# Hand-launched observation aircraft

**Who needs it and why**
- Survey and search crews who work from a car, far from any runway, need live pictures of ground that they can't reach.
- They fly the aircraft daily and mend it in their own workshop.

**What it is**
- A small unmanned, electric, fixed-wing aircraft with a steerable camera. One person throws it into the air.

**Flight**
- Take-off mass: 5 kg at most.
- Two hours in the air at a cruise draw of 115 W, plus climb and reserve.
- Dash speed: 100 km/h.
- Control and live video to 30 km in line of sight.
- If the motor's circuit fails, the aircraft must still steer.

**Camera**
- Daylight, with ten times optical zoom.
- It turns all round without end, with a clear view from 30° below the horizon to straight down.

**Launch and landing**
- No launcher, net or other ground equipment.
- It lands on short turf. The worst landing is 15 g, and the camera must be fit to fly again.

**Size and handling**
- Span up to 2.9 m, length up to 1.4 m.
- No packed piece is longer than 1.4 m.
- One person makes it ready within 15 minutes.
- Servos, camera and whatever wears on the ground are exchanged with hand tools.

**Environment**
- Air from -10 to 40 °C, full sun, wet grass. Water that gets in must run out.

**Volume and maker**
- 150 aircraft a year.
- The maker is a small-aircraft firm with laminating, foam cutting, machining, sheet forming, joinery, printing and electronics assembly. It has suppliers for mouldings, castings, sheet metal, springs and standard parts.

**Design reasoning**

## What flight and landing ask

- **Energy:** 115 W × 2 h = 230 Wh. Eighteen 21700 cells, six in series, hold 18 × 3.6 V × 5 Ah = 324 Wh, which leaves 94 Wh for climb and reserve.
- **Landing:** 5 kg × 15 g gives 740 N up. I add half of that, 370 N, as drag. The battery pulls with 215 N and the gimbal with 60 N.
- **Throw:** 10 m/s over 1 m of arm is 50 m/s², or 5 g.
- **Gusts:** I assume 4 g.

A wing of about 0.48 m² at a lift coefficient of 1.3 flies from 11 m/s. That is a little above the throw, so 45 N of static thrust, 0.9 of the weight, must supply the rest.

## Layout

| Question | Chosen | Alternative | Why it loses |
|---|---|---|---|
| Camera in landing | Ball drawn up 36 mm | Fixed ball, deeper skids | Ball reaches 91 mm below the thrust line; skid and fin would grow from 60 to 96 mm and drag all flight |
| Propeller | Folding, on the nose | Pusher at the tail | Moving the 235 g motor 1.1 m aft pushes the 1.4 kg battery 0.19 m forward, where the nose is 51 mm wide and the pack 75 |
| Tail | Two all-moving panels in a V | Fin and tailplane | A third surface to pack and fit |
| Skins | Formed ABS | 0.5 mm glass laminate | Seven skins per aircraft mean 1,050 cures a year; it would save under 0.2 kg on the wing skins |

The last choice doesn't hold, as the mass shows below. A fixed propeller is out: its tip hangs 230 mm below the thrust line and the skid only 60.

## A wing in two halves

The span is 2.6 m, so it parts at the fuselage. A 16 × 14 mm carbon tube joins the halves. At 4 g each panel lifts about 92 N, 0.52 m outboard of the joint: 48 N m. The tube's section modulus is 166 mm³, so it sees 290 MPa, about half of what such tube bears. In a landing each panel's own mass at 15 g bends it the other way; that sum needs the panels' masses, and must be done before the first drop. The tube sits 180 mm deep in each wing, where a block leads its end force into the spar. A dowel stops rotation, and sprung pins click into one bar through the fuselage.

ABS 1.15 mm thick would ripple in the sun, so webs and a stringer keep most flat panels under 50 mm wide. Flaps and ailerons turn on a 3 mm carbon rod that is drawn from the root.

## The camera ball

With the ball down and the camera 30° below level, the window's upper edge lies below the belly. Dead ahead, the propeller disc is the limit: the line of sight clears it from 27° down. Nearer the horizon the camera looks through the disc, and above about 16° the belly cuts in.

Drawn in, the ball stays about 5 mm above the line from chin skid to fin. An 18.5 mm crank lifts it through 153°. At the top its lever is only 4.3 mm, so the landing's 60 N loads the servo with 0.26 N m.

## Torque at each axis

Air loads are for 100 km/h (473 Pa).

| Axis | Needed | Available, rated |
|---|---|---|
| Propeller | 1.1 N m at 5,200 rpm, 600 W | 0.7 N m; 1.1 N m is the 800 W motor's short peak, whose length must be checked against launch and climb |
| Lift | 4 N of weight | 21 N at mid-stroke |
| Pan | 0.011 N m, to 120°/s in 0.05 s | 0.06 N m |
| Tilt | 0.008 N m, likewise | 0.03 N m |
| Flap, 45° down | 0.32 N m | 0.4 N m |
| Aileron | 0.07 N m | 0.4 N m |
| Tail panel | 16 N × 10 mm = 0.16 N m | 0.35 N m |

Pan and tilt drive directly, without gear play. Wing servos turn one to one with their surfaces; the tail gains 12:8.

A 17 g blade with its mass 115 mm out pulls 900 N at 6,500 rpm. Its 3 mm pin shears at two sections: 64 MPa. Each tail panel bends its 6 mm shaft with 16 N × 156 mm, or 118 MPa at the outer bearing; 7075 yields near 500 MPa, but fatigue at the horn's 2 mm cross hole is still to be calculated.

## Taking the ground

The chin skid is part of the removable belly pan. A bonded liner carries the blow: its post, 40 × 3 mm, takes 740 N at 6 MPa, of about 45 that printed nylon bears, and meets the nose frame. The battery hangs under a plywood tray, which a hanger ties to the spine.

## Materials and processes

| Pieces | Material | Process and what it asks |
|---|---|---|
| Fuselage halves, pan, wing skins | ABS | Formed and trimmed; no undercut, so the halves part on the centre plane and the wing skins at the nose |
| Hatches, control surfaces, tail panels, root fittings, liners, lift | PA12 | Powder printed: hollow shapes without tools; openings for powder, reamed bores |
| Frames, ribs, webs, tray | Plywood | Laser cut; slots locate them |
| Firewall, wing horns | Phenolic laminate | Turned; laser cut |
| Hub, spindle, housing, tail shafts | Aluminium | Turned or milled |
| Gimbal plate, latch bar | Aluminium 7075-T6 | Laser cut; the bar's ramps milled |
| Joiner, spar caps, rods | Carbon fibre | Bought to section |

At 150 a year, printing spares tools for dozens of different fittings.

## Bought parts and wiring

Motor, controller, blades, servos, bearings, camera, autopilot and radio are bought. The motor has a 60 A fuse. The regulators have their own 8 A fuse beside it, so steering survives a blown motor fuse. A power key under the right wing, behind the propeller, cuts everything.

One plug per wing mates as the wing slides home. It carries the servo wires, plus air from the pitot tube on the left and the antenna lead on the right. The antenna stands 0.98 m out, clear of the fuselage's electronics. The gimbal's controller rides with it, so only two leads flex with the lift.

## Assembly and service

Front, middle and tail groups are built and wired on the bench, then closed between the fuselage halves. Each group is located by the shells alone, and the strips between them end 3 mm short, so errors don't add up.

With the belly pan off and three leads unplugged under the top hatch, the gimbal and its lift come out after four screws. Wing servos sit on screwed covers, tail servos under a hatch. A lead that ran unbroken to the potted wing plug would have to be spliced, so each wing servo carries a plug on its back, and 60 mm of slack lets both come out with the cover. A bonded fin shoe would have to be cut off; two M3 screws hold it from below, with their heads sunk 9 mm. Trim discs in the chin move the balance 1.2 mm each.

## Check against the brief

The model below doesn't yet have the lighter build, which holds up its release.

- **5 kg:** missed. I estimate 5.5 kg before wiring, glue and paint, which raises landing loads by a tenth, and the speed from which it flies to 12 m/s. Laminated wing skins would help, but don't close the gap alone. All seven skins must be laminated, at 1,050 cures a year; the fuselage's three also save under 0.2 kg, so together it is under 0.4 kg. The printed fittings must lose the rest, until a full mass list, with wiring, glue and paint, ends at 5 kg; whether they can is still open.
- **Two hours:** energy met at room temperature, 324 Wh for 230; the 115 W draw and the capacity at -10 °C are to be tested.
- **100 km/h:** to be tested. Pitch times speed, 0.33 m × 6,500 rpm, gives 129 km/h, but 300 rpm/V reaches that speed only on a well-charged battery.
- **30 km link:** to be tested.
- **Steering after a motor circuit fault:** to be tested. The fuses are separate, but in a short circuit the 60 A fuse must blow before the battery's 100 A fuse link, and the voltage dips until it does. Compare their melting curves first, and the dip with what the regulators bridge.
- **Zoom and view:** met for the line of sight; ten times, endless pan, clear from 27° down at the worst heading. Zoomed out, the top of the picture may still show the propeller disc; the buyer must still say whether that is allowed.
- **Hand launch:** to be tested.
- **15 g landing:** to be tested by dropping. I doubt the spine's joining strip, 0.9 mm thick, under the battery's pull, and the rails and wing skins under the skid's blow. Their stresses, and those of the pan's four screws under 370 N of drag, must be known before the first drop. The ball has only 5 mm over the line from skid to fin, of which its dampers may take 3. If skid and turf give by more than the other 2, skid and fin must grow deeper. A blade that stops low folds under the skid and meets the ground first. The motor therefore stops with its blades level: a sensor behind it reads a magnet on its bell, and the controller turns it to the set angle. Whether it does so on every approach is to be tested. With the motor's fuse blown it can't, so the aircraft must also be dropped with one blade low.
- **Size:** met; 2.60 m span of 2.9, 1.25 m long of 1.4, longest packed piece 1.25 m of 1.4.
- **15 minutes:** to be tested. A battery change costs four pan screws and two straps.
- **Hand-tool exchange:** met for camera, belly pan, fin shoe, wing servos and the lift's servo, which comes out with the gimbal and has two screws; tail servos, through their narrow hatch, are to be tested.
- **Heat and cold:** to be tested. The regulators' heat isn't worked out, and long ABS-to-nylon bonds are doubtful at 70 °C in the sun; their shear from -10 °C up needs a sum before release. Laminated skins strain these bonds more, as glass laminate grows far less than nylon.
- **Water:** to be tested. Drains sit at the lowest points of skid and fin, but the cooling slots are open. Most of the wing's bays can't drain: drain holes in the lower skins aren't in the model yet.
- **150 a year:** to be tested in a pilot run; the printing and laminating capacity isn't worked out.

design.py (build123d, millimetres) builds the pieces and their assembly, and ends with product, the parts list, where each made piece names the folder of its shop programs. Its other words: bodies: what moves as one, the first standing still; joins: how the copies of a body hold; joints: a tree, each at 0 in the pose drawn; stops: copies that meet at the end of a range; loops: pins that close a linkage; springs: their two ends; cables: drawn only; order: each copy with the way it comes from, and how far; show: about six seconds of the product at work; yearly: how many are made in a year; spec: the ratings, loads, sizes and flows of such a product; drives: what moves each axis; balances: it walks, flies, swims or balances. Part 1 of 5:

FILE: design.py
"""Hand-launched electric observation aircraft: V-tail, folding propeller, and a camera ball that is drawn into the belly to land.

x runs along the left wing, y aft from the spinner's tip, z up from the thrust line.
"""

import functools
import math
from bisect import bisect
from itertools import accumulate

from build123d import *


HALF_SPAN, LENGTH = 1300, 1250
FLIGHT_HEIGHT = 185.5  # thrust line over the lower blade's tip
GLUE = 0.15  # bond line
PRESS = 0.015  # a ball bearing's outer ring in its seat
REAMED = 0.02  # play of a bought pin or rod in its reamed hole
SEAM = 0.2  # gap round a cover
BUTT = 0.08  # half the bond line between two skins' edges
CUT, KEEP = Mode.SUBTRACT, Mode.INTERSECT

# Fuselage. Rows: y, half width, bottom, top, height of the widest line, fullness above and below it.
HULL = [
    (46.5, 22.3, -22.3, 22.3, 0, 2, 2),
    (66, 28.5, -25.5, 29.5, 2, 2.1, 2.1),
    (102, 37.5, -31, 40, 6, 2.3, 2.5),
    (160, 46.5, -39, 52, 14, 2.6, 3.1),
    (230, 52.5, -44, 60, 25, 3, 3.9),
    (310, 56, -46, 65, 34, 3.6, 5),
    (410, 56, -44, 68, 37, 3.8, 5.6),
    (510, 54, -39, 63, 33, 3.6, 5.2),
    (630, 48, -32, 53, 26, 3.1, 3.9),
    (770, 40, -24, 42, 18, 2.8, 3),
    (910, 34, -18, 33, 12, 2.6, 2.6),
    (1010, 33, -16, 29, 9, 2.6, 2.5),
    (1105, 32, -14, 26, 8, 2.6, 2.4),
    (1190, 26, -8, 21, 7, 2.6, 2.4),
    (1250, 18, 4, 12, 8, 2.6, 2.4),
    (1300, 13, 6, 10, 8, 2.6, 2.4)]
# Chin skid and ventral fin. Rows: y, depth under the belly, half width at the belly.
KEEL = [(40, 0, 24), (102, 0, 26), (127, 11, 29), (160, 19, 32), (200, 19, 34), (250, 12, 33), (300, 4, 30), (345, 0, 28), (950, 0, 14),
        (992, 7, 15), (1032, 25, 17), (1066, 40, 18), (1094, 44, 18), (1124, 37, 17), (1154, 16, 15), (1186, 0, 13), (1300, 0, 12)]
HULL_WALL = 1.4
HULL_INSIDE, EDGE_BREAK = HULL_WALL + 0.18, 0.3  # with its bond line; routed edges are broken on the inside
HULL_DRAFT = 1.6  # crown and belly fall away from the joint, so that the halves leave their tools
STATION_PITCH = 16
NOSE_Y, CAP_Y = HULL[0][0], 1190  # the thin tail end is a cap of its own
LAP = 8
TRIM_R = 6
PAN_Y, PAN_Z = (105, 488), -17
VENT_SIZE, VENT_R = (40, 10), 2
HULL_VENTS, PAN_VENTS = [(320, -6)], [(322, -27), (402, -27)]
INLET_AT, INLET_SIZE = (60.5, 10.5), (9, 20)
STATIC_AT, STATIC_D, STATIC_L = (660, -21.5), 10, 5
PAN_SCREWS = [(121, -22), (359, -24)]
TRAY_SCREWS = [(503, -7), (653, 6), (738, 6)]
AIR_OUTLETS, AIR_OUTLET_D = [(y, -20.5 + 0.8 * k) for k, y in enumerate(range(794, 850, 16))], 8  # under the boom: they draw the cooling air past the radio
DRAIN_Y, SHOE_DRAIN_Y, DRAIN_D = 190, 1098, 3  # at the lowest points of chin skid and fin
HATCH_Y, HATCH_DEPTH = (500, 755), 9  # over all screws of autopilot, radio and encoder
TAIL_HATCH_Y, TAIL_HATCH_DEPTH = (975, 1086), 5
HATCH_SCREW_Y, EDGE_SCREW_Y, TAIL_HATCH_SCREW_Y = (512, 744), (522, 592, 662, 732), (990, 1031, 1072)  # on the top hatch's crown, and along both edges of each hatch
EDGE_SCREW_RISE, EDGE_BOSS = {HATCH_DEPTH: 2.8, TAIL_HATCH_DEPTH: 2.2}, (5, 8.6)  # above each hatch's sill; diameter and depth
LEDGE, LEDGE_DEPTH, LEDGE_SKIRT, GASKET_T = (12.5, 4), (2.85, 4), 4, 2  # the ledge's width at the sides and at the ends; a hatch squeezes its foam tape by a good quarter
STRIP_W, STRIP_DEPTH, CLEAT = 16, (HULL_INSIDE + 0.03, 2.55), (5, 2, 4)  # joining strips behind the fuselage's seams, and how deep their two faces lie
SLIP = 3  # a strip ends so far short of the next group, which the shells locate by itself
LINER_END_Y, LINER_T, LINER_LEDGE_D, WIRE_TUNNEL = 104, 0.9, 38, (10.4, 66, 22)  # the tunnel: its width, its start and its underside
RECEIVER_Y, RECEIVER_COVER = 561, (60, 42)
BUTTON_AT = (16, 625)
SHOE_Y, SHOE_Z, SHOE_WALL, CAP_WALL = (1005, 1160), -33, 2.8, 1.1
SHOE_ENDS_Y = (1019, 1145)  # both tips end in a land
SHOE_TOP, SHOE_SCREW_Y, SHOE_BOSS_D, SHOE_GRIP, SHOE_SEAT = SHOE_Z - 0.1, (1052, 1122), 9.6, 6, (1045, 1129, 5)  # the seat in the fin: from y, to y, thickness
SKID_Y, SKID_W, SKID_T, SKID_TOP, SKID_KEEL_T, SKID_RIB_Y, SKID_POST_W = (118, 296), 52, 1.2, -35.5, 4, (205, 240, 275), 40  # the liner in the chin skid
BALANCE_Y = 406  # centre of gravity, ready to fly: 30 per cent of the mean chord
TRIM_AT, TRIM_DISC, TRIM_DISCS, TRIM_STUD = (0, 132, -30), (36, 3), 3, (4, 30)  # each disc brings it 1.2 forward, and the stud takes six
FRAME_T = 3
FRAME_Y = {"nose": 170, "wing": 347, "bay": 491, "radio": 775, "boom": 870}  # front faces
FRAME_BEVEL = {"nose": 0.12, "wing": 0.04, "bay": 0, "radio": 0.06, "boom": 0}  # room for the skin's slope across a square-cut edge
BULKHEAD_Y, LIMBER_X, LIMBER_D = (966, 1093), 11, 7  # front faces of the tail base's bulkheads; water runs through under the frames
RAIL_Y, RAIL_TOP, RAIL_T = (112, 446), -10.5, 2
FIREWALL_Y, FIREWALL_T, FIREWALL_R, FIREWALL_Z, MOTOR_PCD = 50, 3, (21.45, 22.3), 0.5, 25
MOTOR_Y, MOTOR_VENT_D, MOTOR_VENT_PCD = FIREWALL_Y + FIREWALL_T, 7, 29
SHAFT_MAGNET, SENSOR_BAR_Y = (6, 2.5), (108.1, 111.1)  # the sensor on the bar's front reads the magnet across a gap of 1
BATTERY_TRAY_Z, BATTERY_TRAY_W = 42.5, 60
HANGER_END_Y, HANGER_TABS_Y, HANGER_TAB, HOOK_DEPTH = 327, (245, 300), 14, 18
TRAY_Z, TRAY_T = -13, 1.6
AUTOPILOT_Y, RADIO_Y, ENCODER_Y, AIRSPEED_AT, HOSE_SLOT_AT = 539, 632, 718, (36, 528), (35, 596)
RADIO_SIZE, ENCODER_SIZE, STANDOFF_H = (54, 76, 18), (40, 56, 14), 4
BOARD_SIZE, BOARD_T, BOARD_R, BOARD_HOLES, BOARD_Z, BOARD_GAP = (84, 48), 1.6, 3, (76, 32), 11, 4
PLUG_X, PLUG_PITCH, PLUG_PADS_Y, PORT_X, PORT_Y = -22, 7.2, -7.2, (-2.5, 12, 26.5), -7  # the board's plugs
XT60_SIZE, XT60_NOSE, XT60_RISE = (15.6, 8.2), (13.6, 6.2, 7), 5.7  # the battery's plug
KEY_PADS, KEY_SIZE, KEY_BLADE = (-33.6, 2), (14, 8.2, 16), (4, 1.1, 8.5)  # the power key is a T-plug, which fits nothing else aboard, and goes in under the right wing
LEAD_PADS, LEAD_X = [(-25.2, 20), (-18, 20)], 39.5  # the wires to the motor controller, minus and plus
BOARD_Y = FRAME_Y["wing"] - BOARD_GAP
CONTROLLER_SIZE, CONTROLLER_Z = (46, 28, 15), 12

# Battery: six groups of three 21700 cells, lying across
CELL_D, CELL_L, CELL_PITCH, CELL_BUTTON = 21.2, 70.2, 22.4, (9, 0.3)
SERIES, PARALLEL = 6, 3
PACK_L, PACK_H = SERIES * CELL_PITCH + 1.2, PARALLEL * CELL_PITCH + 1.2
CASE_WALL, CASE_SUMP, CASE_CHAMFER, CASE_R, BUMPER_T = 0.9, 5, 4, 16.5, 4
CASE_W, CASE_L, CASE_H = CELL_L + 5, PACK_L + 2 * (CASE_WALL + 0.1), PACK_H + CASE_SUMP + 2 * CASE_WALL + 0.1
PACK_AT = (0, FRAME_Y["nose"] + FRAME_T + BUMPER_T + CASE_L / 2, BATTERY_TRAY_Z - CASE_WALL - 0.1 - PACK_H / 2)
CASE_TOP, PACK_LEAD_Z = BATTERY_TRAY_Z - PACK_AT[2], -PACK_H / 2 - 2.2  # from the pack's centre
TAP_Y, TAP_NOTCH = (-56, -14, 14, 56), (6, 8)  # where the balancing leads reach the links
LINK_T, INSULATOR_T, STRAP_OFFSET, STRAP_W = 0.3, 0.5, 35, 20

# Wing, measured from its flat underside. Rows: x, leading edge, trailing edge, height of the nose, two heights that steer the upper curve, lift.
ROOT_X, BREAK_X, TIP_X = 62, 801, 1070
WING = [(ROOT_X, 300, 552, 6, 31.5, 36.4, 0), (TIP_X, 386, 542, 6, 13, 30.8, 0)]
TIP = [(1010, 381, 542.5, 6, 14, 31, 0), WING[1], (1130, 413, 545, 5.5, 11.5, 26.5, 0.5), (1190, 467, 556, 4.4, 9.5, 20, 2.5),
       (1245, 535, 579, 2.9, 6.5, 13, 5.5), (1280, 588, 607, 1.7, 3.8, 6.8, 8), (HALF_SPAN, 618, 628, 1, 1.8, 2.8, 10)]
WING_NOSE_Z, TRAILING_T = WING[0][3], 0.9
WING_Z, INCIDENCE = 32, 1.8  # underside at the hinge line
# The root plate's upper edge, seen from above, as (x, y): it ends on the fuselage in a land about 1 high, and the bond's fillet fairs it in
ROOT_EDGE = [(53.5, 300), (50.5, 309), (45.5, 320), (42, 331), (41.5, 345), (42, 359), (45, 374), (48.5, 390), (52, 415), (53, 445)]
SKIN = 1.15
SKIN_INSIDE = SKIN + GLUE
SKIN_X, SKIN_END_Y = ROOT_X + 2, 496
HINGE_Y, HINGE_Z, HINGE_ROD_D, SURFACE_R, SURFACE_WALL = 500, 5.5, 3, 5.3, 0.8
HINGE_ROD_X, KEEPER_SCREW_Y, KEEPER_SIZE = (ROOT_X - 3, TIP_X + 8), 490, (17, 5.6)  # the rod is bonded in a keeper that is screwed to the root rib
FLAP_X, FLAP_JOINT_X, AILERON_X = (SKIN_X + 2, BREAK_X - 4.2), 432, (BREAK_X + 2.5, TIP_X - 1.5)  # the flap is sintered in two lengths
LUG_GAP = {240: 1.5, 345: 0.4, 570: 2, 940: 0.4}  # one lug locates each surface; the other gaps take 0.3 per cent of scatter and 35 K of growth
BUSH_D, BUSH_BORE, BUSH_L, KNUCKLE_L, FUNNEL_L = 4.5, 3.03, 5, 8, 3
FLAP_POSE, FLAP_RANGE, AILERON_RANGE = 14, (0, 45), (-20, 12)  # degrees down
RIB_X, HINGE_RIB_X, RIB_T, RIB_WINDOW_Z = (150, 240, 345, 470, 570, 685, BREAK_X, 940), (*LUG_GAP, BREAK_X), 2, 8.6
SPAR_Y, SPAR_X, SPAR_T, CAP_SIZE = (390, 420), (70.3, 1057), 3, (10, 1)
REAR_SPAR_Y, REAR_SPAR_T = 492.5, 2
# Webs keep the skins' flat panels under 50 wide, so that they stay smooth in the sun. Rows: from x, to x, y
WEBS, WEB_T = {"inner": (72, 352, 444), "middle": (421, 822, 451), "outer": (881, 1056, 458)}, 2
STRINGER, STRINGER_H = (84, 343.8, 353), 6  # likewise, on the lower skin ahead of the joiner
NOSE_STRIP_X, NOSE_STRIP_T, NOSE_STRIP_REACH = (SPAR_X[0], 400, 728, SPAR_X[1]), 1, 7  # both skins lap onto it along the leading edge
JOINER_Y, JOINER_Z, JOINER_D, SLEEVE_D, SLEEVE_END_X, SLEEVE_BLOCK_L = 374, 12.3, 16, 18, 246, 14
DOWEL_Y, DOWEL_Z, DOWEL_D = 468, 8, 4
WING_PLUG_Y, WING_PLUG_Z, WING_PLUG_SIZE, WING_PLUG_L = 425, 11, (24, 8), 12  # the potting round the contacts' tails, and how far behind the flange's face it ends
# Wing plug and socket: combination D-sub 11W1 in the DA shell of IEC 60807 and MIL-DTL-24308. Each size is long, high, deep
DSUB_FLANGE, DSUB_BACK, DSUB_NOSE, DSUB_HOLE_PITCH, DSUB_MATED = (39.1, 12.5, 0.9), (27.5, 10.7, 4.5), (24.7, 7.9, 6.1), 33.3, 6.5
SOCKET_FACE = ROOT_X - 0.1
PLUG_FACE = SOCKET_FACE + DSUB_MATED
LATCH_X, LATCH_Y, LATCH_TRAVEL = 73, 337, 4
LATCH_BAR_END, LATCH_RAMP, LATCH_CONE = LATCH_X + 11, (7, 2.6), (2.4, 0.8)  # ramp: long, high; cone: from radius, high
LATCH_BAR_Z, LATCH_BAR_T, LATCH_BAR_W, LATCH_STEM_D, LATCH_BARREL_D, LATCH_PLUG_H = 13.5, 3, 13, 4, 7, 5.5
ANTENNA_AT, ANTENNA_H = (976, 442), 112
PITOT_X, PITOT_Z, PITOT_D, NIPPLE_D, HOSE_D = 443, 9, 4, 2.2, 3.5

# Servo linkages: on the wing, arm and horn are equally long; the tail's horn is half as long again as its servo's arm
FLAP_HORN_X, AILERON_HORN_X = 405, 865
WING_ARM, TAIL_ARM, TAIL_SERVO_ARM, ARM_T, ROD_L, CLEVIS_PIN_D = 10, 12, 8, 2, 50, 2
CLEVIS_HOLE_D = CLEVIS_PIN_D + REAMED
WING_SERVO, TAIL_SERVO = (27, 30, 10), (17, 23.5, 8)  # along the shaft, long, thick
WING_SERVO_RISE, TAIL_SERVO_RISE, SERVO_FACE, SERVO_SHAFT_IN, LUG_T = 1.5, -2, 3.5, 5, 1.5
SERVO_PLUG, SERVO_PLUG_X = (20, 7.8, 3), -20  # taped on each wing servo's back; its middle, from the servo's arm
SERVO_PLUG_Z = HINGE_Z + WING_SERVO_RISE + (WING_SERVO[2] + SERVO_PLUG[2]) / 2
COVER_X, COVER_Y = (-37, 10), 433
COVER_SCREWS = [(x, y) for x in (-33.8, 6.8) for y in (437, 486)]

# All-moving tail panels, pivoted at 23 per cent of their mean chord; x along the shaft from where the two shafts cross. Rows: x, leading edge, trailing edge, thickness.
TAIL_PIVOT, DIHEDRAL, TAIL_POSE, TAIL_RANGE = (0, 1059, -6), 33.5, 3, 20
TAIL = [(41.5, -67, 105, 14), (323, 3, 109, 9)]
TAIL_TIP = [(300, -2.5, 108.7, 9.4), TAIL[1], (341, 14, 108, 7.6), (352, 36, 106, 5.2), (357, 67, 101, 2.6)]
TAIL_DRAIN_AT, TAIL_DRAIN_D = (49, -24), 6
TAIL_SHAFT_D, TAIL_SHAFT_X, TAIL_BEARING_X, TAIL_HORN_X, HORN_SCREW_X, PANEL_SCREW_X = 6, (7.2, 130), (7, 26), 22, 16, 118  # the panel's cross screw lies where the shaft is bent least
TAIL_BEARING_D, TAIL_BEARING_W, TAIL_FLANGE, TAIL_SHAFT_PLAY = 13, 5, (15, 1), 0.01  # F686: both seats of a shaft are reamed in one pass, and the flanges face each other
TAIL_PEG_AT, TAIL_PEG_D, TAIL_HOLE_D = (1068, 3), 3, 10  # the tail base is pegged to the shells beside the holes for its shafts

# Propeller
PROP_R, PROP_POSE, SPINNER_D = 230, 53.4, 44
BLADE_Y, BLADE_PIN_R, BLADE_ROOT = 30, 26, 8
BLADE_PIN_D, BLADE_PIN_SHANK, BLADE_PIN_L = 3, 13.5, 20  # plain through the blade and both ears
BLADE = [(30, 7.6, 7.2, 0), (33, 7.6, 7, 4), (42, 10, 6, 22), (60, 21, 4.6, 39), (85, 29, 3.8, 33), (120, 29, 3.2, 25), (160, 25, 2.6, 19), (200, 16, 1.8, 15), (222, 9, 1.3, 13.5), (PROP_R, 3, 0.9, 13)]  # radius, chord, thickness, pitch angle
BLADE_FOLD = (73, 77)  # until each blade lies on the nose
YOKE_L, YOKE_W, YOKE_T = 60, 14, 8
CONE = [(0, 3.4), (8, 8.6), (18, 14.4), (28, 19.2), (35, 21.7)]  # y, radius
BACKPLATE_Y, BACKPLATE_STEP_D = (32, 45), 39
MOTOR_SHAFT_D, COLLET_Y, COLLET_THREAD, COLLET_TAPER = 6, (14, 47), 8, (37, 10.4)

# Gimbal, measured from the ball's centre
BALL_AT, BALL_R, BALL_HALF_W, BALL_WALL, BALL_FACE, BALL_SPLIT = (0, 424, -48), 43, 26, 1.5, 38, 24
BALL_SOLE = 3  # the wall that grass still brushes when the ball is drawn in
WINDOW_D = 30
PAN_POSE, TILT_POSE, TILT_RANGE = 39, 35, (-15, 95)  # degrees left, degrees down; the controller keeps 5 off each stop in flight
STOP_SIZE, STOP_Z = 9, 20.5  # lugs on the ball meet the arms' edges so far above the axis
ARM_X, GIMBAL_ARM_T, GIMBAL_ARM_W, ARM_BOSS_D, ARM_BOSS_H, ARM_LIP = 26.6, 3, 26, 34.8, 10.4, 0.8
TILT_SEAT_D, TILT_MOTOR_D, TILT_MOTOR_Z, TRUNNION_D, TRUNNION_BORE, TRUNNION_X, TRUNNION_FLANGE, TRUNNION_PCD = 16, 32, 6, 8, 5, 22.4, 24, 18
LIP_Z, TILT_BEARING_W = TILT_MOTOR_Z - ARM_LIP, 5  # 688: each arm's lip lies outboard of its bearing, where the wave washer presses the outer ring against it
TILT_BEARING_Z = LIP_Z - TILT_BEARING_W
TILT_FLOAT, CAMERA_GAP = 0.8, 0.6  # room on the encoder's side, for a wave washer and beside the camera
BRIDGE_Z, BRIDGE_T, ARM_SCREW_Y, ARM_DOWEL_Y, CHEEK_SCREW_Z, SPINDLE_PCD = 45.5, 6, 6, 10, 34, 26
PIN_D, PIN_L, CHEEK_CHAMFER = 3, 8, (10, 6)  # the arms' dowels and the crank's pin
PAN_BEARING, PAN_BEARING_Z = (17, 26, 5), (55.5, 62.5)  # 6803: bore, outside, width; the motor lies round the lower one
SPINDLE_BORE, SPINDLE_PILOT, SPINDLE_PITCH, NUT_D, NUT_H = 6.2, 10, 0.75, 24, 3.6
SLIP_RING_D, SLIP_RING_L, SLIP_RING_ROOM = 12.5, 13.5, 13
PAN_ROTOR, PAN_STATOR, PAN_ENCODER = (50, 44.8, 7), (44, 30, 5), (42, 29)  # outside, bore, height
PAN_FLANGE_D, PAN_PCD, PLATE_Z, GIMBAL_PLATE_T, DAMPER_H = 56, 50, 68.5, 2, 10
DAMPERS = [(x, y) for x in (-28, 28) for y in (-26, 26)]
DRIVER_Y, DRIVER_SIZE, DRIVER_SOCKET_Y = 37.5, (42, 18, 4), 34  # the gimbal's controller hangs under its plate
CAMERA_SIZE, CAMERA_SCREWS, BALL_SCREW_Z = (34, 48, 36), [(y, z) for y in (-19, 19) for z in (-6, 6)], 28
CAMERA_HOLE_D = 2.4  # ISO 273 medium, for M2
# Lift: a servo's crank draws the gimbal up two posts, until the ball is 5 above the line from chin skid to fin
LIFT, SWAY = 36, 3  # the stroke; the room round all that hangs on the dampers
POSTS, POST_D, POST_BUSH, POST_COLLAR = [(x, 33) for x in (39.5, -39.5)], 6, (8, 6), (10, 3)
POST_PLAY = 0.08  # in a bush as it comes; its bore closes as it is pressed in, and again in the cold
TOWER_D, TOWER_Z, CARRIAGE_T, BEAM_T = 11, (32, 66), 3, 2
CRANK_AT, CRANK_R, CRANK_T, SLOT_X = (31, 58, 64), 18.5, 3, (33.5, 38.3)
BASE_T, BASE_BOSS, BASE_SCREWS, BASE_PEGS, BASE_PEG_D, SEAT_T = 6, (12, 14), [(x, y) for x in (46, -46) for y in (44, 60)], [(46, 52), (-46, 52)], 3, 8
BASE_HOLE_D, PEG_HOLE_D, PEG_SLOT_L = 3.6, BASE_PEG_D + 0.3, BASE_PEG_D + 1.2  # ISO 273 coarse, for M3; the left peg's hole, and the right peg's slot
RANGER_Y = FRAME_Y["wing"] + FRAME_T + 8


# ---------------------------------------------------------------- plain shapes and smooth curves

def box(x0, x1, y0, y1, z0, z1):
    return Solid.make_box(x1 - x0, y1 - y0, z1 - z0, Plane((x0, y0, z0)))


def peg(d, start, way, length):
    return Solid.make_cylinder(d / 2, length, Plane(start, z_dir=way))


def sunk_hole(d, head_d, mouth, way, depth):
    """A hole with a 90 degree countersink, from its mouth inward."""
    cone = Solid.make_cone(head_d / 2 + 1, d / 2, (head_d - d) / 2 + 1, Plane(Vector(mouth) - Vector(way), z_dir=way))
    return cone.fuse(peg(d, mouth, way, depth))


def turned(*profile):
    """Revolves (radius, z) corners about z."""
    return Solid.revolve(Face(Wire.make_polygon([(r, 0, z) for r, z in profile])), 360, Axis.Z)


def circle_of(pcd, count, start=0):
    return [(pcd / 2 * math.cos(a), pcd / 2 * math.sin(a)) for a in (math.radians(start + 360 * k / count) for k in range(count))]


def evenly(a, b, count):
    return [a + (b - a) * k / count for k in range(count + 1)]


def row_at(rows, t):
    """The row at t, on curves that pass through all rows without overshooting; straight beyond the ends."""
    rates = [[(v - u) / (b[0] - a[0]) for u, v in zip(a, b)] for a, b in zip(rows, rows[1:])]
    if not rows[0][0] < t < rows[-1][0]:
        end = 0 if t <= rows[0][0] else -1
        return [v + rate * (t - rows[end][0]) for v, rate in zip(rows[end], rates[end])][1:]
    slopes = [rates[0], *([2 * p * q / (p + q) if p * q > 0 else 0 for p, q in zip(a, b)] for a, b in zip(rates, rates[1:])), rates[-1]]
    k = bisect([r[0] for r in rows], t) - 1
    h = rows[k + 1][0] - rows[k][0]
    f = (t - rows[k][0]) / h
    return [(1 + 2 * f) * (1 - f) ** 2 * a + f * (1 - f) ** 2 * h * p + f * f * (3 - 2 * f) * b + f * f * (f - 1) * h * q
            for a, b, p, q in zip(rows[k], rows[k + 1], slopes[k], slopes[k + 1])][1:]


def faired(rows, t):
    """As row_at, eased like a lofting batten."""
    near = [[math.comb(8, k) / 256 * v for v in row_at(rows, t + 7 * (k - 4))] for k in range(9)]
    return [sum(column) for column in zip(*near)]


# ---------------------------------------------------------------- the fuselage's surface

@functools.cache
def hull_outline(y):
    """The left half of the section at y, from crown to keel, as (x, z)."""
    half, bottom, top, mid, above, below = faired(HULL, y)
    keel, keel_half = faired(KEEL, y)
    points = []
    for t in evenly(0, math.pi, 720):
        sin, cos = abs(math.sin(t)), math.cos(t)
        power, high = (above, top - mid) if cos > 0 else (below, mid - bottom)
        r = (sin ** power + abs(cos) ** power) ** (-1 / power)
        x = half * r * sin
        z = mid + high * r * cos - cos * x * math.tan(math.radians(HULL_DRAFT))
        points.append((x, z - keel * (1 - (x / keel_half) ** 2.4) ** 2 if cos < 0 and x < keel_half else z))
    return points


def hull_curve(y, depth, side=1):
    """That outline as a spline, depth under the surface; its points crowd toward the keel."""
    fine, count, points = hull_outline(y), 32, []
    run = [0, *accumulate(math.dist(a, b) for a, b in zip(fine, fine[1:]))]
    for k, f in enumerate(evenly(0, 1, count)):
        s = run[-1] * (f + 0.66 * f * f * (1 - f))
        i = min(bisect(run, s), len(run) - 1) - 1
        (x, z), (u, v), h = fine[i], fine[i + 1], run[i + 1] - run[i]
        g = (s - run[i]) / h
        points.append(Vector(side * (x + (u - x) * g + depth * (v - z) / h) * (0 < k < count), y, z + (v - z) * g - depth * (u - x) / h))
    lean, step = math.tan(math.radians(HULL_DRAFT)), (points[-1] - points[-2]).length
    ends = [Vector(side, 0, -lean) * (run[-1] / count), Vector(side, 0, lean) * -step]
    return Edge.make_spline(points, ends, parameters=list(range(count + 1)), scale=False)


def stations(y0, y1):
    return [NOSE_Y + STATION_PITCH * k for k in range(math.floor((y0 - NOSE_Y) / STATION_PITCH) - 2, math.ceil((y1 - NOSE_Y) / STATION_PITCH) + 3)]


@functools.cache
def hull(depth, y0, y1):
    """All that lies more than depth under the surface, from a little before y0 to a little behind y1."""
    return Solid.make_loft([Wire([hull_curve(y, depth), hull_curve(y, depth, -1).reversed()]) for y in stations(y0, y1)])


def hull_section(y, depth):
    """The section as a face in the XY plane."""
    return Plane.XZ.offset(-y).to_local_coords(Face(Wire([hull_curve(y, depth), hull_curve(y, depth, -1).reversed()])))


def crown(y):
    return hull_outline(y)[0][1]


def half_width(y, z):
    fine = hull_outline(y)
    (x0, z0), (x1, z1) = next((a, b) for a, b in zip(fine, fine[1:]) if b[1] <= z)
    return x0 + (x1 - x0) * (z - z0) / (z1 - z0)


def on_side(y, z, side=1):
    """The tangent plane on the fuselage's side, z outward."""
    normal = Vector(side * 2, half_width(y - 1, z) - half_width(y + 1, z), half_width(y, z - 1) - half_width(y, z + 1))
    return Plane((side * half_width(y, z), y, z), z_dir=normal)


def on_top(y):
    """The tangent plane on the fuselage's crown, z outward."""
    return Plane((0, y, crown(y)), x_dir=(1, 0, 0), z_dir=(0, crown(y - 1) - crown(y + 1), 2))


def opening(y0, z0, y1, z1, way, radius=TRIM_R, grow=0, lean=0):
    """The side view of an opening whose sill runs from (y0, z0) to (y1, z1), open upward (1) or downward (-1)."""
    with BuildSketch() as sketch:
        Polygon((y0, z0), (y1, z1), (y1 + lean, z1 + way * 60), (y0, z0 + way * 60), align=None)
        fillet(sketch.vertices(), radius)
        if grow:
            offset(amount=grow)
    return sketch.face()


def hatch_opening(span, depth, grow=0):
    return opening(span[0], crown(span[0]) - depth, span[1], crown(span[1]) - depth, 1, grow=grow, lean=15)


def across(face, x0=-70, x1=70):
    """A side view, drawn in (y, z), extruded from x0 to x1."""
    return Solid.extrude(Plane.YZ.offset(x0) * face, (x1 - x0, 0, 0))


def rounded(size, radius, at, angle=0):
    with BuildSketch() as sketch:
        with Locations(at):
            RectangleRounded(*size, radius, rotation=angle)
    return sketch.face()


# ---------------------------------------------------------------- the wing's and the tail's surface

def bezier_to(points, s):
    """The control points of a cubic's first part, up to s."""
    out = []
    while points:
        out.append(points[0])
        points = [a + (b - a) * s for a, b in zip(points, points[1:])]
    return out


def upper_curve(x, depth, rows=WING):
    front, back, nose, z1, z2, lift = row_at(rows, x)
    front += depth
    return [Vector(x, front + (back - front) * u, z + lift) for u, z in ((0, nose), (0, z1 - 1.2 * depth), (1 / 3, z2 - depth), (1, TRAILING_T - depth))]


def aerofoil(x, depth=0, rows=WING, to=None):
    """The wing's section at x, depth under the surface; an inner section ends before the trailing edge."""
    upper = upper_curve(x, depth, rows)
    nose, chord, floor = upper[0], upper[3].Y - upper[0].Y, row_at(rows, x)[-1] + depth
    upper = bezier_to(upper, to or (0.93 if depth > 0 else 1))
    lower = [nose, *(Vector(x, nose.Y + chord * u, floor) for u in (0, 1 / 12, 1 / 4))]
    heel = Vector(x, upper[3].Y, floor)
    return Wire([Edge.make_bezier(*upper), Edge.make_line(upper[3], heel), Edge.make_line(heel, lower[3]), Edge.make_bezier(*lower[::-1])])


@functools.cache
def wing(depth, x0, x1, to=None):
    return Solid.make_loft([aerofoil(x, depth, to=to) for x in evenly(x0, x1, math.ceil((x1 - x0) / 70))], ruled=True)


def wing_top(x, y, depth=0):
    upper = upper_curve(x, depth)
    return bezier_to(upper, math.sqrt((y - upper[0].Y) / (upper[3].Y - upper[0].Y)))[3].Z


def spar_y(x):
    return SPAR_Y[0] + (SPAR_Y[1] - SPAR_Y[0]) * (x - ROOT_X) / (TIP_X - ROOT_X)


def spar_top(x):
    """The top of the upper spar cap."""
    return min(wing_top(x, spar_y(x) + side * CAP_SIZE[0] / 2, SKIN_INSIDE) for side in (-1, 1))


def tail_section(x, depth=0, rows=TAIL, to=0.94):
    front, back, thick = row_at(rows, x)
    front, rise = front + depth, thick / 2.35
    sides = [bezier_to([Vector(x, front + (back - front) * u, side * z) for u, z in ((0, 0), (0, rise - 1.2 * depth), (1 / 3, 2 * rise - depth), (1, TRAILING_T / 2 - depth))],
                       to if depth else 1) for side in (1, -1)]
    return Wire([Edge.make_bezier(*sides[0]), Edge.make_line(sides[0][3], sides[1][3]), Edge.make_bezier(*sides[1][::-1])])


# ---------------------------------------------------------------- where the groups lie

WING_PLACE = Pos(0, HINGE_Y, WING_Z) * Rot(-INCIDENCE, 0, 0) * Pos(0, -HINGE_Y, 0)
TAIL_PLACE = Pos(TAIL_PIVOT) * Rot(0, -DIHEDRAL, 0)
SPAR_SWEEP = math.degrees(math.atan2(SPAR_Y[1] - SPAR_Y[0], TIP_X - ROOT_X))


def spot(place, *point):
    return (place * Pos(point)).position


def in_side_view(y, z):
    """A point of the wing's section, as (y, z) of the fuselage."""
    return tuple(spot(WING_PLACE, 0, y, z))[1:]


def along_spar(x):
    return (x - ROOT_X) / math.cos(math.radians(SPAR_SWEEP))


# ---------------------------------------------------------------- fuselage

def inlet(grow=0):
    return rounded([size + 2 * grow for size in INLET_SIZE], 4 + grow, INLET_AT)


def key_window():
    return rounded((KEY_SIZE[1] + 2, KEY_SIZE[0] + 2), VENT_R, (BOARD_Y - XT60_RISE, BOARD_Z + KEY_PADS[1]))


def static_hole():
    return on_side(*STATIC_AT).origin, -on_side(*STATIC_AT).z_dir, STATIC_D + 0.2


def hull_cutouts():
    """What is routed out of a half, in side view: the open-ended cuts, then the windows."""
    ends = [opening(PAN_Y[0], PAN_Z, PAN_Y[1], PAN_Z, -1), hatch_opening(HATCH_Y, HATCH_DEPTH), hatch_opening(TAIL_HATCH_Y, TAIL_HATCH_DEPTH),
            opening(SHOE_Y[0], SHOE_Z, SHOE_Y[1], SHOE_Z, -1)]
    windows = [*(rounded(VENT_SIZE, VENT_R, at) for at in HULL_VENTS), inlet(),
               rounded((LATCH_BAR_W + 4, LATCH_BAR_T + 2), VENT_R, in_side_view(LATCH_Y, LATCH_BAR_Z + LATCH_BAR_T / 2), -INCIDENCE),
               rounded((WING_PLUG_SIZE[0] + 3, WING_PLUG_SIZE[1] + 3), VENT_R, in_side_view(WING_PLUG_Y, WING_PLUG_Z), -INCIDENCE),
               Face(Wire.make_circle(SLEEVE_D / 2 + 0.2, Plane((*in_side_view(JOINER_Y, JOINER_Z), 0))))]
    return ends, windows


def hull_holes():
    """Mouth, direction and diameter of the holes that are drilled in a jig."""
    screws = [(on_side(*at).origin, -on_side(*at).z_dir, 2.4) for at in TRAY_SCREWS]
    outlets = [(on_side(*at).origin, -on_side(*at).z_dir, AIR_OUTLET_D) for at in AIR_OUTLETS]
    return [*screws, *outlets, (spot(TAIL_PLACE, TAIL[0][0], 0, 0), -Plane(TAIL_PLACE).x_dir, TAIL_HOLE_D), (on_side(*TAIL_PEG_AT).origin, Vector(-1, 0, 0), TAIL_PEG_D + 0.2)]


@functools.cache
def hull_half():
    walls = []
    for y in stations(NOSE_Y, CAP_Y):
        outer, inner = hull_curve(y, 0), hull_curve(y, HULL_WALL)
        walls.append(Wire([outer, Edge.make_line(outer @ 1, inner @ 1), inner.reversed(), Edge.make_line(inner @ 0, outer @ 0)]))
    with BuildPart() as edge_break:
        add([across(Face(face.outer_wire().offset_2d(2 * EDGE_BREAK)), -1) for faces in hull_cutouts() for face in faces])
        add(hull(HULL_WALL - EDGE_BREAK, NOSE_Y, CAP_Y), mode=KEEP)
    with BuildPart() as shell:
        add(Solid.make_loft(walls))
        add(box(BUTT, 70, NOSE_Y, CAP_Y, -80, 80), mode=KEEP)
        add([across(face, -1) for faces in hull_cutouts() for face in faces], mode=CUT)
        add(edge_break.part, mode=CUT)
        add([peg(d, mouth - way * 2, way, 9) for mouth, way, d in hull_holes()], mode=CUT)
    return shell.part


def mirrored(part):
    with BuildPart() as other:
        add(part)
        mirror(about=Plane.YZ, mode=Mode.REPLACE)
    return other.part


def make_left_shell():
    mouth, way, d = static_hole()
    with BuildPart() as shell:
        add(hull_half())
        add(peg(d, mouth - way * 2, way, 9), mode=CUT)
    return shell.part


def make_right_shell():
    with BuildPart() as shell:
        add(hull_half())
        add(across(key_window(), 40), mode=CUT)
    return mirrored(shell.part)


def behind(name):
    return FRAME_Y[name] + FRAME_T


def strip_section(y, keel):
    """A joining strip's section, on the crown or the keel."""
    sides = []
    for depth in STRIP_DEPTH:
        curve = hull_curve(y, depth).reversed() if keel else hull_curve(y, depth)
        left = [curve.position_at(s / curve.length) for s in evenly(0, STRIP_W / 2, 2)]
        sides.append((left, [Vector(-p.X, y, p.Z) for p in left]))
    (a, b), (c, d) = sides
    return Wire([Edge.make_three_point_arc(*a), Edge.make_line(a[2], c[2]), Edge.make_three_point_arc(*c[::-1]), Edge.make_three_point_arc(*d), Edge.make_line(d[2], b[2]), Edge.make_three_point_arc(*b[::-1])])


def seam_z(y, depth, keel=False):
    return (hull_curve(y, depth) @ keel).Z


def strip_seat(y, keel):
    """The floor of a frame's notch for a strip."""
    heights = [v.Z for at in (y - FRAME_T / 2, y + FRAME_T / 2) for v in strip_section(at, keel).vertices()]
    return max(heights) + 0.03 if keel else min(heights) - 0.03


def seam_strip(y0, y1, keel=False, slip=0):
    """Both halves lap onto it. Its cleats butt on the frames at its ends and fork those between, so that it spaces them; a rear end with slip is free"""
    (w, l, h), y0, y1 = CLEAT, y0 + 0.1, y1 - (slip or 0.1)
    cleats = [y0, *([] if slip else [y1 - l]), *(y for front in FRAME_Y.values() if y0 < front < y1 for y in (front - 0.1 - l, front + FRAME_T + 0.1))]
    with BuildPart() as strip:
        add(Solid.make_loft([strip_section(y, keel) for y in stations(y0, y1)[1:-1]]))
        add(box(-20, 20, y0, y1, -80, 80), mode=KEEP)
        for y in cleats:
            foot = strip_section(y + l / 2, keel).vertices().sort_by(Axis.X)[-1].Z
            root = (foot + seam_z(y + l / 2, STRIP_DEPTH[1], keel)) / 2
            add([box(x, x + w, y, y + l, *sorted((root, root + (h if keel else -h)))) for x in (1.7, -1.7 - w)])
    return strip.part


def make_nose_strip():
    return seam_strip(LINER_END_Y, FRAME_Y["wing"])


def make_bay_strip():
    return seam_strip(behind("wing"), FRAME_Y["bay"], slip=SLIP)


def make_boom_strip():
    return seam_strip(behind("radio"), BULKHEAD_Y[0], slip=SLIP)


def make_tail_strip():
    return seam_strip(BULKHEAD_Y[1] + FRAME_T, CAP_Y - LAP, slip=SLIP)


def make_keel_strip():
    return seam_strip(behind("bay"), FRAME_Y["boom"], keel=True)


def make_rear_keel_strip():
    return seam_strip(behind("boom"), BULKHEAD_Y[0], keel=True, slip=SLIP)


def make_nose_liner():
    """Seats in the nose's taper and sets the thrust line. Its ledge backs the firewall, and its tunnel keeps the phase wires off the motor's bell"""
    span, (w, start, floor), ledge = (MOTOR_Y + 0.1, LINER_END_Y), WIRE_TUNNEL, MOTOR_Y + 2.1
    with BuildPart() as room:
        add(hull(HULL_INSIDE + LINER_T, *span))
        add([box(-50, 50, 0, ledge, -50, 50), box(-w / 2 - LINER_T, w / 2 + LINER_T, start, 200, floor, 60)], mode=CUT)
    with BuildPart() as tunnel:
        add(box(-w / 2, w / 2, start + 12, 200, floor + LINER_T, 60))
        add(hull(HULL_INSIDE + LINER_T + 0.1, *span), mode=KEEP)
        add(box(-w / 2, w / 2, ledge + 0.1, start + 13, floor + LINER_T, 60))
    with BuildPart() as liner:
        add(hull(HULL_INSIDE, *span))
        add(box(-50, 50, *span, -50, 50), mode=KEEP)
        for hollow in (room.part, tunnel.part, peg(LINER_LEDGE_D, (0, 0, 0), (0, 1, 0), ledge + 1), across(inlet(0.2))):
            add(hollow, mode=CUT)
    return liner.part


def pan_outline():
    return opening(PAN_Y[0], PAN_Z, PAN_Y[1], PAN_Z, -1, grow=-SEAM)


def pan_windows():
    """Seen from below: the ball's hole and the height sensor's window."""
    return [Face(Wire.make_circle(BALL_R + SWAY, Plane((0, BALL_AT[1], 0)))), rounded((20, 11), 3, (0, RANGER_Y))]


def drain():
    return Vector(0, DRAIN_Y, hull_outline(DRAIN_Y)[-1][1])


def make_belly_pan():
    with BuildPart() as pan:
        add(hull(0, *PAN_Y))
        add(across(pan_outline()), mode=KEEP)
        add(hull(HULL_WALL, PAN_Y[0] - 5, PAN_Y[1] + 5), mode=CUT)
        add([Solid.extrude(face, (0, 0, -70)) for face in pan_windows()], mode=CUT)
        add([across(rounded(VENT_SIZE, VENT_R, at)) for at in PAN_VENTS], mode=CUT)
        for seat in (on_side(*at, side) for at in PAN_SCREWS for side in (1, -1)):
            add(peg(3.4, seat.origin + seat.z_dir * 2, -seat.z_dir, 5), mode=CUT)
        add(peg(DRAIN_D, drain() - Vector(0, 0, 2), (0, 0, 1), 6), mode=CUT)
    return pan.part


TONGUE = (30, 34), (0, -22)  # of the wing frame: size and centre


def make_skid_liner():
    """Bonded in the chin skid. Its ribs keep the skid in shape, its keel and post lead the landing up into nose frame and wing frame, and its front carries the trim discs"""
    w, t, (_, trim_y, trim_z), post_y = SKID_W / 2, SKID_KEEL_T / 2, TRIM_AT, FRAME_Y["nose"]
    under_nose, under_wing = RAIL_TOP - 0.2, TONGUE[1][1] - TONGUE[0][1] / 2 - 0.3
    floor = lambda y: seam_z(y, HULL_INSIDE + SKID_T, True)
    with BuildPart() as relief:  # where the chin slopes, the pan's wall takes more of the height
        add(box(-w - 1, w + 1, PAN_Y[0], trim_y + 22, -70, 0))
        add(hull(HULL_INSIDE + 0.2, *PAN_Y), mode=CUT)
    with BuildPart() as liner:
        add(box(-w, w, *SKID_Y, -70, SKID_TOP))
        add(hull(HULL_INSIDE + SKID_T, *PAN_Y), mode=CUT)
        add([box(-t, t, SKID_Y[0], FRAME_Y["wing"] - 2, -70, SKID_TOP), box(-t, t, FRAME_Y["wing"] - 3, behind("wing") + 0.5, -70, under_wing)])
        add([box(-w, w, y, y + 1.6, -70, SKID_TOP) for y in SKID_RIB_Y])
        add([box(-w, w, post_y, post_y + FRAME_T, -70, SKID_TOP), box(-SKID_POST_W / 2, SKID_POST_W / 2, post_y, post_y + FRAME_T, SKID_TOP, under_nose),
             box(-SKID_POST_W / 2, SKID_POST_W / 2, post_y - 1.5, post_y + FRAME_T + 1.5, under_nose - 2.5, under_nose)])
        add(across(Face(Wire.make_polygon([(post_y - 18, SKID_TOP), (post_y, SKID_TOP), (post_y, under_nose - 1)])), -t, t))
        add([peg(10, TRIM_AT, (0, 0, -1), 30), box(-t, t, SKID_Y[0], trim_y + 14, -70, trim_z), box(-14, 14, trim_y - 1, trim_y + 1, -70, trim_z)])
        add([peg(4, (x, y - 1, floor(y) + 2.8), (0, 1, 0), 5) for y in (post_y, *SKID_RIB_Y) for x in (t + 2.2, -t - 2.2)], mode=CUT)
        add([peg(6, (-t - 1, DRAIN_Y, floor(DRAIN_Y) + 3.2), (1, 0, 0), 2 * t + 2), peg(DRAIN_D + 2, drain(), (0, 0, 1), 6), peg(TRIM_STUD[0] + 1, TRIM_AT, (0, 0, -1), 7)], mode=CUT)
        add(relief.part, mode=CUT)
        add(hull(HULL_INSIDE, *PAN_Y), mode=KEEP)
    return liner.part


def make_trim_disc():
    """Sets the balance"""
    with BuildPart() as disc:
        with BuildSketch():
            Circle(TRIM_DISC[0] / 2)
            Circle(TRIM_STUD[0] / 2 + 0.25, mode=CUT)
        extrude(amount=TRIM_DISC[1])
    return disc.part


@functools.cache
def make_left_rail():
    """The longeron along the belly pan's seam, with the pan's screw bosses, the louvres behind the vents, and forks that locate it on two frames"""
    y0, y1 = RAIL_Y
    with BuildSketch() as side_view:
        with Locations(((y0 + y1) / 2, RAIL_TOP)):
            Rectangle(y1 - y0, 11, align=(Align.CENTER, Align.MAX))
        with Locations(*PAN_SCREWS):
            Circle(4.5)
        with Locations(*((FRAME_Y[name] + FRAME_T / 2 + side * (FRAME_T / 2 + 2.1), RAIL_TOP) for name in ("nose", "wing") for side in (1, -1))):
            RectangleRounded(4, 8, 1)
        with Locations(*HULL_VENTS, *PAN_VENTS):
            RectangleRounded(VENT_SIZE[0] + 5, VENT_SIZE[1] + 5, 3)
            with GridLocations(5.4, 0, 7, 1):
                Rectangle(2.4, VENT_SIZE[1] - 1, mode=CUT)
    with BuildPart() as rail:
        add(across(side_view.face(), 5))
        add(hull(HULL_INSIDE + RAIL_T, *PAN_Y), mode=CUT)
        seats = [on_side(*at) for at in PAN_SCREWS]
        add([peg(7.6, seat.origin, -seat.z_dir, 7) for seat in seats])
        add(hull(HULL_INSIDE, *PAN_Y), mode=KEEP)
        add([peg(4, seat.origin, -seat.z_dir, 8) for seat in seats], mode=CUT)
        add(peg(2 * (BALL_R + SWAY), BALL_AT, (0, 0, 1), 30), mode=CUT)
    return rail.part


def make_right_rail():
    return mirrored(make_left_rail())


def edge_seats(stations_y, depth):
    """Where the screws along both edges of a hatch lie, outside its gasket."""
    return [Location(on_side(y, crown(y) - depth + EDGE_SCREW_RISE[depth], side)) for y in stations_y for side in (1, -1)]


def hatch_panel(span, depth, screws):
    """The bosses under its screws stop on the frame, which sets the gasket's squeeze."""
    with BuildPart() as panel:
        add(hull(0, *span))
        add(across(hatch_opening(span, depth, -SEAM)), mode=KEEP)
        add(hull(HULL_WALL, *span), mode=CUT)
        with Locations(*edge_seats(screws, depth)):
            add(peg(EDGE_BOSS[0] - 0.6, (0, 0, -0.8), (0, 0, -1), LEDGE_DEPTH[0] - 0.8))
            add(sunk_hole(2.3, 3.9, (0, 0, -0.15), (0, 0, -1), 5), mode=CUT)
    return panel.part


def receiver_ceiling():
    return crown(RECEIVER_Y + RECEIVER_COVER[1] / 2) - 2.5


def button_seat():
    return Plane((*BUTTON_AT, crown(BUTTON_AT[1]) - 1.5), x_dir=(1, 0, 0), z_dir=(0, 0, 1))

def make_top_hatch():
    """A screw at each end and four along each edge draw it onto its gasket."""
    with BuildPart() as hatch:
        add(hatch_panel(HATCH_Y, HATCH_DEPTH, EDGE_SCREW_Y))
        with Locations(*(on_top(y) for y in HATCH_SCREW_Y)):
            add(peg(9, (0, 0, -0.8), (0, 0, -1), 2))
            add(sunk_hole(3.4, 6.8, (0, 0, -0.15), (0, 0, -1), 5), mode=CUT)
        with Locations(button_seat()):
            add(peg(16, (0, 0, 0.4), (0, 0, -1), 2.4))
            add([peg(13, (0, 0, 0), (0, 0, 1), 4), peg(7.2, (0, 0, 1), (0, 0, -1), 5)], mode=CUT)
        add(Solid.extrude(rounded((RECEIVER_COVER[0] - 5.6, RECEIVER_COVER[1] - 5.6), 2, (0, RECEIVER_Y)), (0, 0, 80)), mode=CUT)
    return hatch.part


def hatch_window(span, depth, grow=0):
    """What the ledge leaves open, as an upright prism."""
    left = [(half_width(y, crown(y) - depth) - LEDGE[0] + grow, y + way * (LEDGE[1] - grow)) for y, way in zip(span, (1, -1))]
    with BuildSketch() as plan:
        Polygon(*left, *((-x, y) for x, y in left[::-1]), align=None)
        fillet(plan.vertices(), TRIM_R + grow)
    return Solid.extrude(plan.face(), (0, 0, 80))


def hatch_frame(span, depth, screws, y0, y1):
    """Bonded under the skin from y0 to y1; it reaches in under the hatch as a ledge for the gasket."""
    with BuildPart() as rebate:
        add(across(hatch_opening(span, depth)))
        add(hull(LEDGE_DEPTH[0], *span), mode=CUT)
    with BuildPart() as ledge:
        add(hull(HULL_INSIDE, *span))
        add(across(opening(y0 + 0.1, crown(y0) - depth - LEDGE_SKIRT, y1 - 0.1, crown(y1) - depth - LEDGE_SKIRT, 1)), mode=KEEP)
        for hollow in (hull(LEDGE_DEPTH[1], *span), hatch_window(span, depth), rebate.part):
            add(hollow, mode=CUT)
        with Locations(*edge_seats(screws, depth)):
            add(peg(EDGE_BOSS[0], (0, 0, -LEDGE_DEPTH[0]), (0, 0, -1), EDGE_BOSS[1] - LEDGE_DEPTH[0]))
            add([peg(EDGE_BOSS[0] + 0.4, (0, 0, 0), (0, 0, -1), LEDGE_DEPTH[0]), peg(1.6, (0, 0, 0), (0, 0, -1), EDGE_BOSS[1] + 1)], mode=CUT)
    return ledge.part


def make_hatch_frame():
    """It spaces the radio frame from the bay frame, and carries the inserts for the hatch's screws"""
    with BuildPart() as part:
        add(hatch_frame(HATCH_Y, HATCH_DEPTH, EDGE_SCREW_Y, behind("bay"), FRAME_Y["radio"]))
        for y, (y0, y1) in zip(HATCH_SCREW_Y, ((-12, 4.5), (-4.5, 13))):
            with Locations(on_top(y)):
                add(box(-4.5, 4.5, y0, y1, -8, -2.8))
                add(peg(4, (0, 0, 0), (0, 0, -1), 9), mode=CUT)
    return part.part


def make_tail_hatch_frame():
    """Lies between the tail base's bulkheads"""
    return hatch_frame(TAIL_HATCH_Y, TAIL_HATCH_DEPTH, TAIL_HATCH_SCREW_Y, BULKHEAD_Y[0] + FRAME_T, BULKHEAD_Y[1])


def gasket(span, depth):
    """Foam tape round the ledge, as thick as it is before the hatch squeezes it."""
    with BuildPart() as tape:
        add(hull(LEDGE_DEPTH[0] - GASKET_T, *span))
        for limit in (hatch_window(span, depth, 3.5), across(hatch_opening(span, depth, -0.05))):
            add(limit, mode=KEEP)
        for hollow in (hull(LEDGE_DEPTH[0] - 0.02, *span), hatch_window(span, depth, 0.5)):
            add(hollow, mode=CUT)
    return tape.part


def make_hatch_gasket():
    return gasket(HATCH_Y, HATCH_DEPTH)


def make_tail_hatch_gasket():
    return gasket(TAIL_HATCH_Y, TAIL_HATCH_DEPTH)


def make_receiver_cover():
    span, ceiling = (RECEIVER_Y - 25, RECEIVER_Y + 25), receiver_ceiling()
    plan = lambda inset, z: Pos(0, 0, z) * rounded((RECEIVER_COVER[0] - 2 * inset, RECEIVER_COVER[1] - 2 * inset), max(5 - inset, 1), (0, RECEIVER_Y))
    with BuildPart() as cover:
        extrude(plan(0, ceiling - 6), 20)
        add(hull(-0.1, *span), mode=CUT)
        extrude(plan(3, ceiling - 7), 20)
        add(hull(-1, *span), mode=KEEP)
        extrude(plan(4.2, ceiling), -10, mode=CUT)
    return cover.part


def make_tail_hatch():
    return hatch_panel(TAIL_HATCH_Y, TAIL_HATCH_DEPTH, TAIL_HATCH_SCREW_Y)


def make_tail_cap():
    with BuildPart() as lap:
        add(hull(HULL_INSIDE, CAP_Y - LAP, CAP_Y))
        add(box(-40, 40, CAP_Y - LAP, CAP_Y + 1, -30, 30), mode=KEEP)
    with BuildPart() as cap:
        add(hull(0, CAP_Y, LENGTH))
        add(box(-40, 40, CAP_Y + 0.1, LENGTH, -30, 30), mode=KEEP)
        add(lap.part)
        rooms = [(CAP_Y - LAP - 1, HULL_INSIDE + CAP_WALL), (CAP_Y + 1.5, HULL_INSIDE + CAP_WALL)], [(y, CAP_WALL) for y in evenly(CAP_Y + 1.5, LENGTH - 6, 4)]
        for room in rooms:
            add(Solid.make_loft([Wire([hull_curve(y, depth), hull_curve(y, depth, -1).reversed()]) for y, depth in room]), mode=CUT)
    return cap.part


def make_fin_shoe():
    """The wearing tip of the ventral fin, screwed on from below. Its two bosses part the room inside, so each part has its drain"""
    with BuildPart() as room:
        add(hull(SHOE_WALL, *SHOE_Y))
        add(box(-20, 20, *SHOE_Y, -80, SHOE_Z + 6), mode=KEEP)
        add([peg(SHOE_BOSS_D, (0, y, 0), (0, 0, -1), 80) for y in SHOE_SCREW_Y], mode=CUT)
    with BuildPart() as shoe:
        add(hull(0, *SHOE_Y))
        add(box(-20, 20, *SHOE_ENDS_Y, -80, SHOE_TOP), mode=KEEP)
        add(room.part, mode=CUT)
        add([peg(DRAIN_D, (0, y, SHOE_Z), (0, 0, -1), 40) for y in (SHOE_SCREW_Y[0] - 6.5, SHOE_DRAIN_Y, SHOE_SCREW_Y[1] + 6.5)], mode=CUT)
        add([peg(d, (0, y, z), (0, 0, -1), 40) for y in SHOE_SCREW_Y for d, z in ((3.4, SHOE_Z), (6.4, SHOE_TOP - SHOE_GRIP))], mode=CUT)
    return shoe.part


def make_shoe_seat():
    """Bonded in the fin between both shells; the shoe is screwed under it. Water runs past its ends and through its window"""
    y0, y1, thick = SHOE_SEAT
    with BuildPart() as seat_part:
        add(hull(HULL_INSIDE, *SHOE_Y))
        add(box(-20, 20, y0, y1, SHOE_TOP, SHOE_TOP + thick), mode=KEEP)
        add(Solid.extrude(rounded((12, 58), 3, (0, (y0 + y1) / 2)), (0, 0, -70)), mode=CUT)
        add([peg(4, (0, y, SHOE_TOP - 1), (0, 0, 1), thick + 2) for y in SHOE_SCREW_Y], mode=CUT)
    return seat_part.part


def make_sensor_bar():
    """Lies across the fuselage behind the motor and carries the sensor for the shaft's angle. It is set in silicone, so that it can be cut out"""
    with BuildPart() as bar:
        add(hull(HULL_INSIDE, *SENSOR_BAR_Y))
        add(box(-50, 50, *SENSOR_BAR_Y, -6, 6), mode=KEEP)
    return bar.part


MOTOR_HOLES = [(10, (0, -FIREWALL_Z)), *((d, (x, y - FIREWALL_Z)) for d, at in ((3.4, circle_of(MOTOR_PCD, 4)), (MOTOR_VENT_D, circle_of(MOTOR_VENT_PCD, 4, 45))) for x, y in at)]


def make_firewall():
    """Laminate, which keeps the motor's heat out of the bond. Its rim follows the nose's taper, and its four air holes open into the slots of the motor's mount."""
    with BuildPart() as firewall:
        add(turned((0, 0), (FIREWALL_R[1], 0), (FIREWALL_R[0], FIREWALL_T), (0, FIREWALL_T)))
        add([peg(d, (x, y, 0), (0, 0, 1), FIREWALL_T) for d, (x, y) in MOTOR_HOLES], mode=CUT)
    return firewall.part


def frame(name, windows, tabs=(), holes=(), above_rails=False, tongue=None, strip=None):
    """A frame, seen from the front. windows, tabs (the slots for a tray): (size, centre); strip: "crown" or "keel", where a joining strip passes."""
    y = FRAME_Y[name] + FRAME_T / 2
    with BuildPart() as part:
        with BuildSketch():
            add(hull_section(y, HULL_INSIDE + FRAME_BEVEL[name]))
            if above_rails:
                with Locations((0, RAIL_TOP + 0.1)):
                    Rectangle(130, 60, align=(Align.CENTER, Align.MAX), mode=CUT)
            else:
                with Locations(*((x, seam_z(y, HULL_INSIDE, True) + 1.5) for x in (LIMBER_X, -LIMBER_X))):
                    Circle(LIMBER_D / 2, mode=CUT)
            if strip:
                with Locations((0, strip_seat(y, strip == "keel"))):
                    Rectangle(STRIP_W + 0.4, 6, align=(Align.CENTER, Align.MAX if strip == "keel" else Align.MIN), mode=CUT)
            if tongue:
                add(rounded(tongue[0], 3, tongue[1]))
            for size, at in windows:
                add(rounded(size, min(*size, 18) / 2.1, at), mode=CUT)
            for (width, thickness), at in tabs:
                with Locations(at):
                    Rectangle(width + 0.2, thickness + 0.2, mode=CUT)
            for at in holes:
                with Locations(at):
                    Circle(1.7, mode=CUT)
        extrude(amount=FRAME_T)
    return part.part


BATTERY_TABS = [((12, FRAME_T), (x, BATTERY_TRAY_Z + FRAME_T / 2)) for x in (-12, 12)]
BOARD_SCREWS = [(x * BOARD_HOLES[0] / 2, y * BOARD_HOLES[1] / 2) for x in (-1, 1) for y in (-1, 1)]


def make_nose_frame():
    return frame("nose", [((6, 18), (-LEAD_X, 16)), ((6, 18), (LEAD_X, 16)), ((40, 9), (0, 32.5))], BATTERY_TABS, above_rails=True, strip="crown")


def make_wing_frame():
    return frame("wing", [((68, 30), (0, 9)), ((8, 22), (-47, 16)), ((8, 22), (47, 16)), ((56, 9), (0, 55))], BATTERY_TABS,
                 [(x, BOARD_Z + y) for x, y in BOARD_SCREWS], above_rails=True, tongue=TONGUE)


def make_bay_frame():
    """Its upper window leaves the gimbal's leads room to rise."""
    return frame("bay", [((92, 56), (0, 21)), ((48, 14), (0, 48)), ((66, 12), (0, -22))])


def make_radio_frame():
    return frame("radio", [((56, 22), (0, 14))], strip="keel")


def make_boom_frame():
    return frame("boom", [((46, 28), (0, 8))], strip="crown")


def shelf(front, back, width, tabs):
    """A plate between two frames, with tabs through them."""
    y0, y1 = behind(front), FRAME_Y[back]
    with BuildSketch() as plan:
        with Locations((0, (y0 + y1) / 2)):
            Rectangle(width, y1 - y0 - 0.1)
        for (tab, _), (x, _) in tabs:
            with Locations((x, (y0 + y1) / 2)):
                Rectangle(tab, y1 - y0 + 2 * FRAME_T)
    return plan.sketch


HOOK_Y = PACK_AT[1] + CASE_L / 2 + 0.3


def make_battery_tray():
    with BuildPart() as tray:
        with BuildSketch():
            add(shelf("nose", "wing", BATTERY_TRAY_W, BATTERY_TABS))
            with Locations(*((0, y) for y in HANGER_TABS_Y)):
                Rectangle(FRAME_T + 0.2, HANGER_TAB + 0.2, mode=CUT)
            with Locations((0, (HOOK_Y + HANGER_END_Y) / 2)):
                Rectangle(FRAME_T + 0.2, HANGER_END_Y - HOOK_Y + 0.2, mode=CUT)
        extrude(amount=FRAME_T)
    return tray.part


def make_battery_hanger():
    """Seen from the side. It hangs the tray from the fuselage's crown; the straps run through its notches, and its hook stops the battery in the throw"""
    front, foot, tip = behind("nose") + 0.1, BATTERY_TRAY_Z + FRAME_T, BATTERY_TRAY_Z - HOOK_DEPTH
    with BuildPart() as hanger:
        with BuildSketch():
            with BuildLine():
                top = Spline(*((y, seam_z(y, STRIP_DEPTH[1]) - 0.12) for y in evenly(front, HANGER_END_Y, 8)))
                Polyline(top @ 1, (HANGER_END_Y, tip), (HOOK_Y + 2.5, tip), (HOOK_Y, tip + 6), (HOOK_Y, foot), (front, foot), top @ 0)
            make_face()
            with Locations(*((y, foot) for y in HANGER_TABS_Y)):
                Rectangle(HANGER_TAB, 2 * FRAME_T - 0.4)
            with Locations(*((PACK_AT[1] + side * STRAP_OFFSET, foot) for side in (-1, 1))):
                RectangleRounded(STRAP_W + 2, 5, 1, mode=CUT)
        extrude(amount=FRAME_T / 2, both=True)
    return hanger.part


def ears(size):
    """Where a box is screwed down, about its centre."""
    return [(x * (size[0] / 2 - 6), y * (size[1] / 2 + 3)) for x in (-1, 1) for y in (-1, 1)]
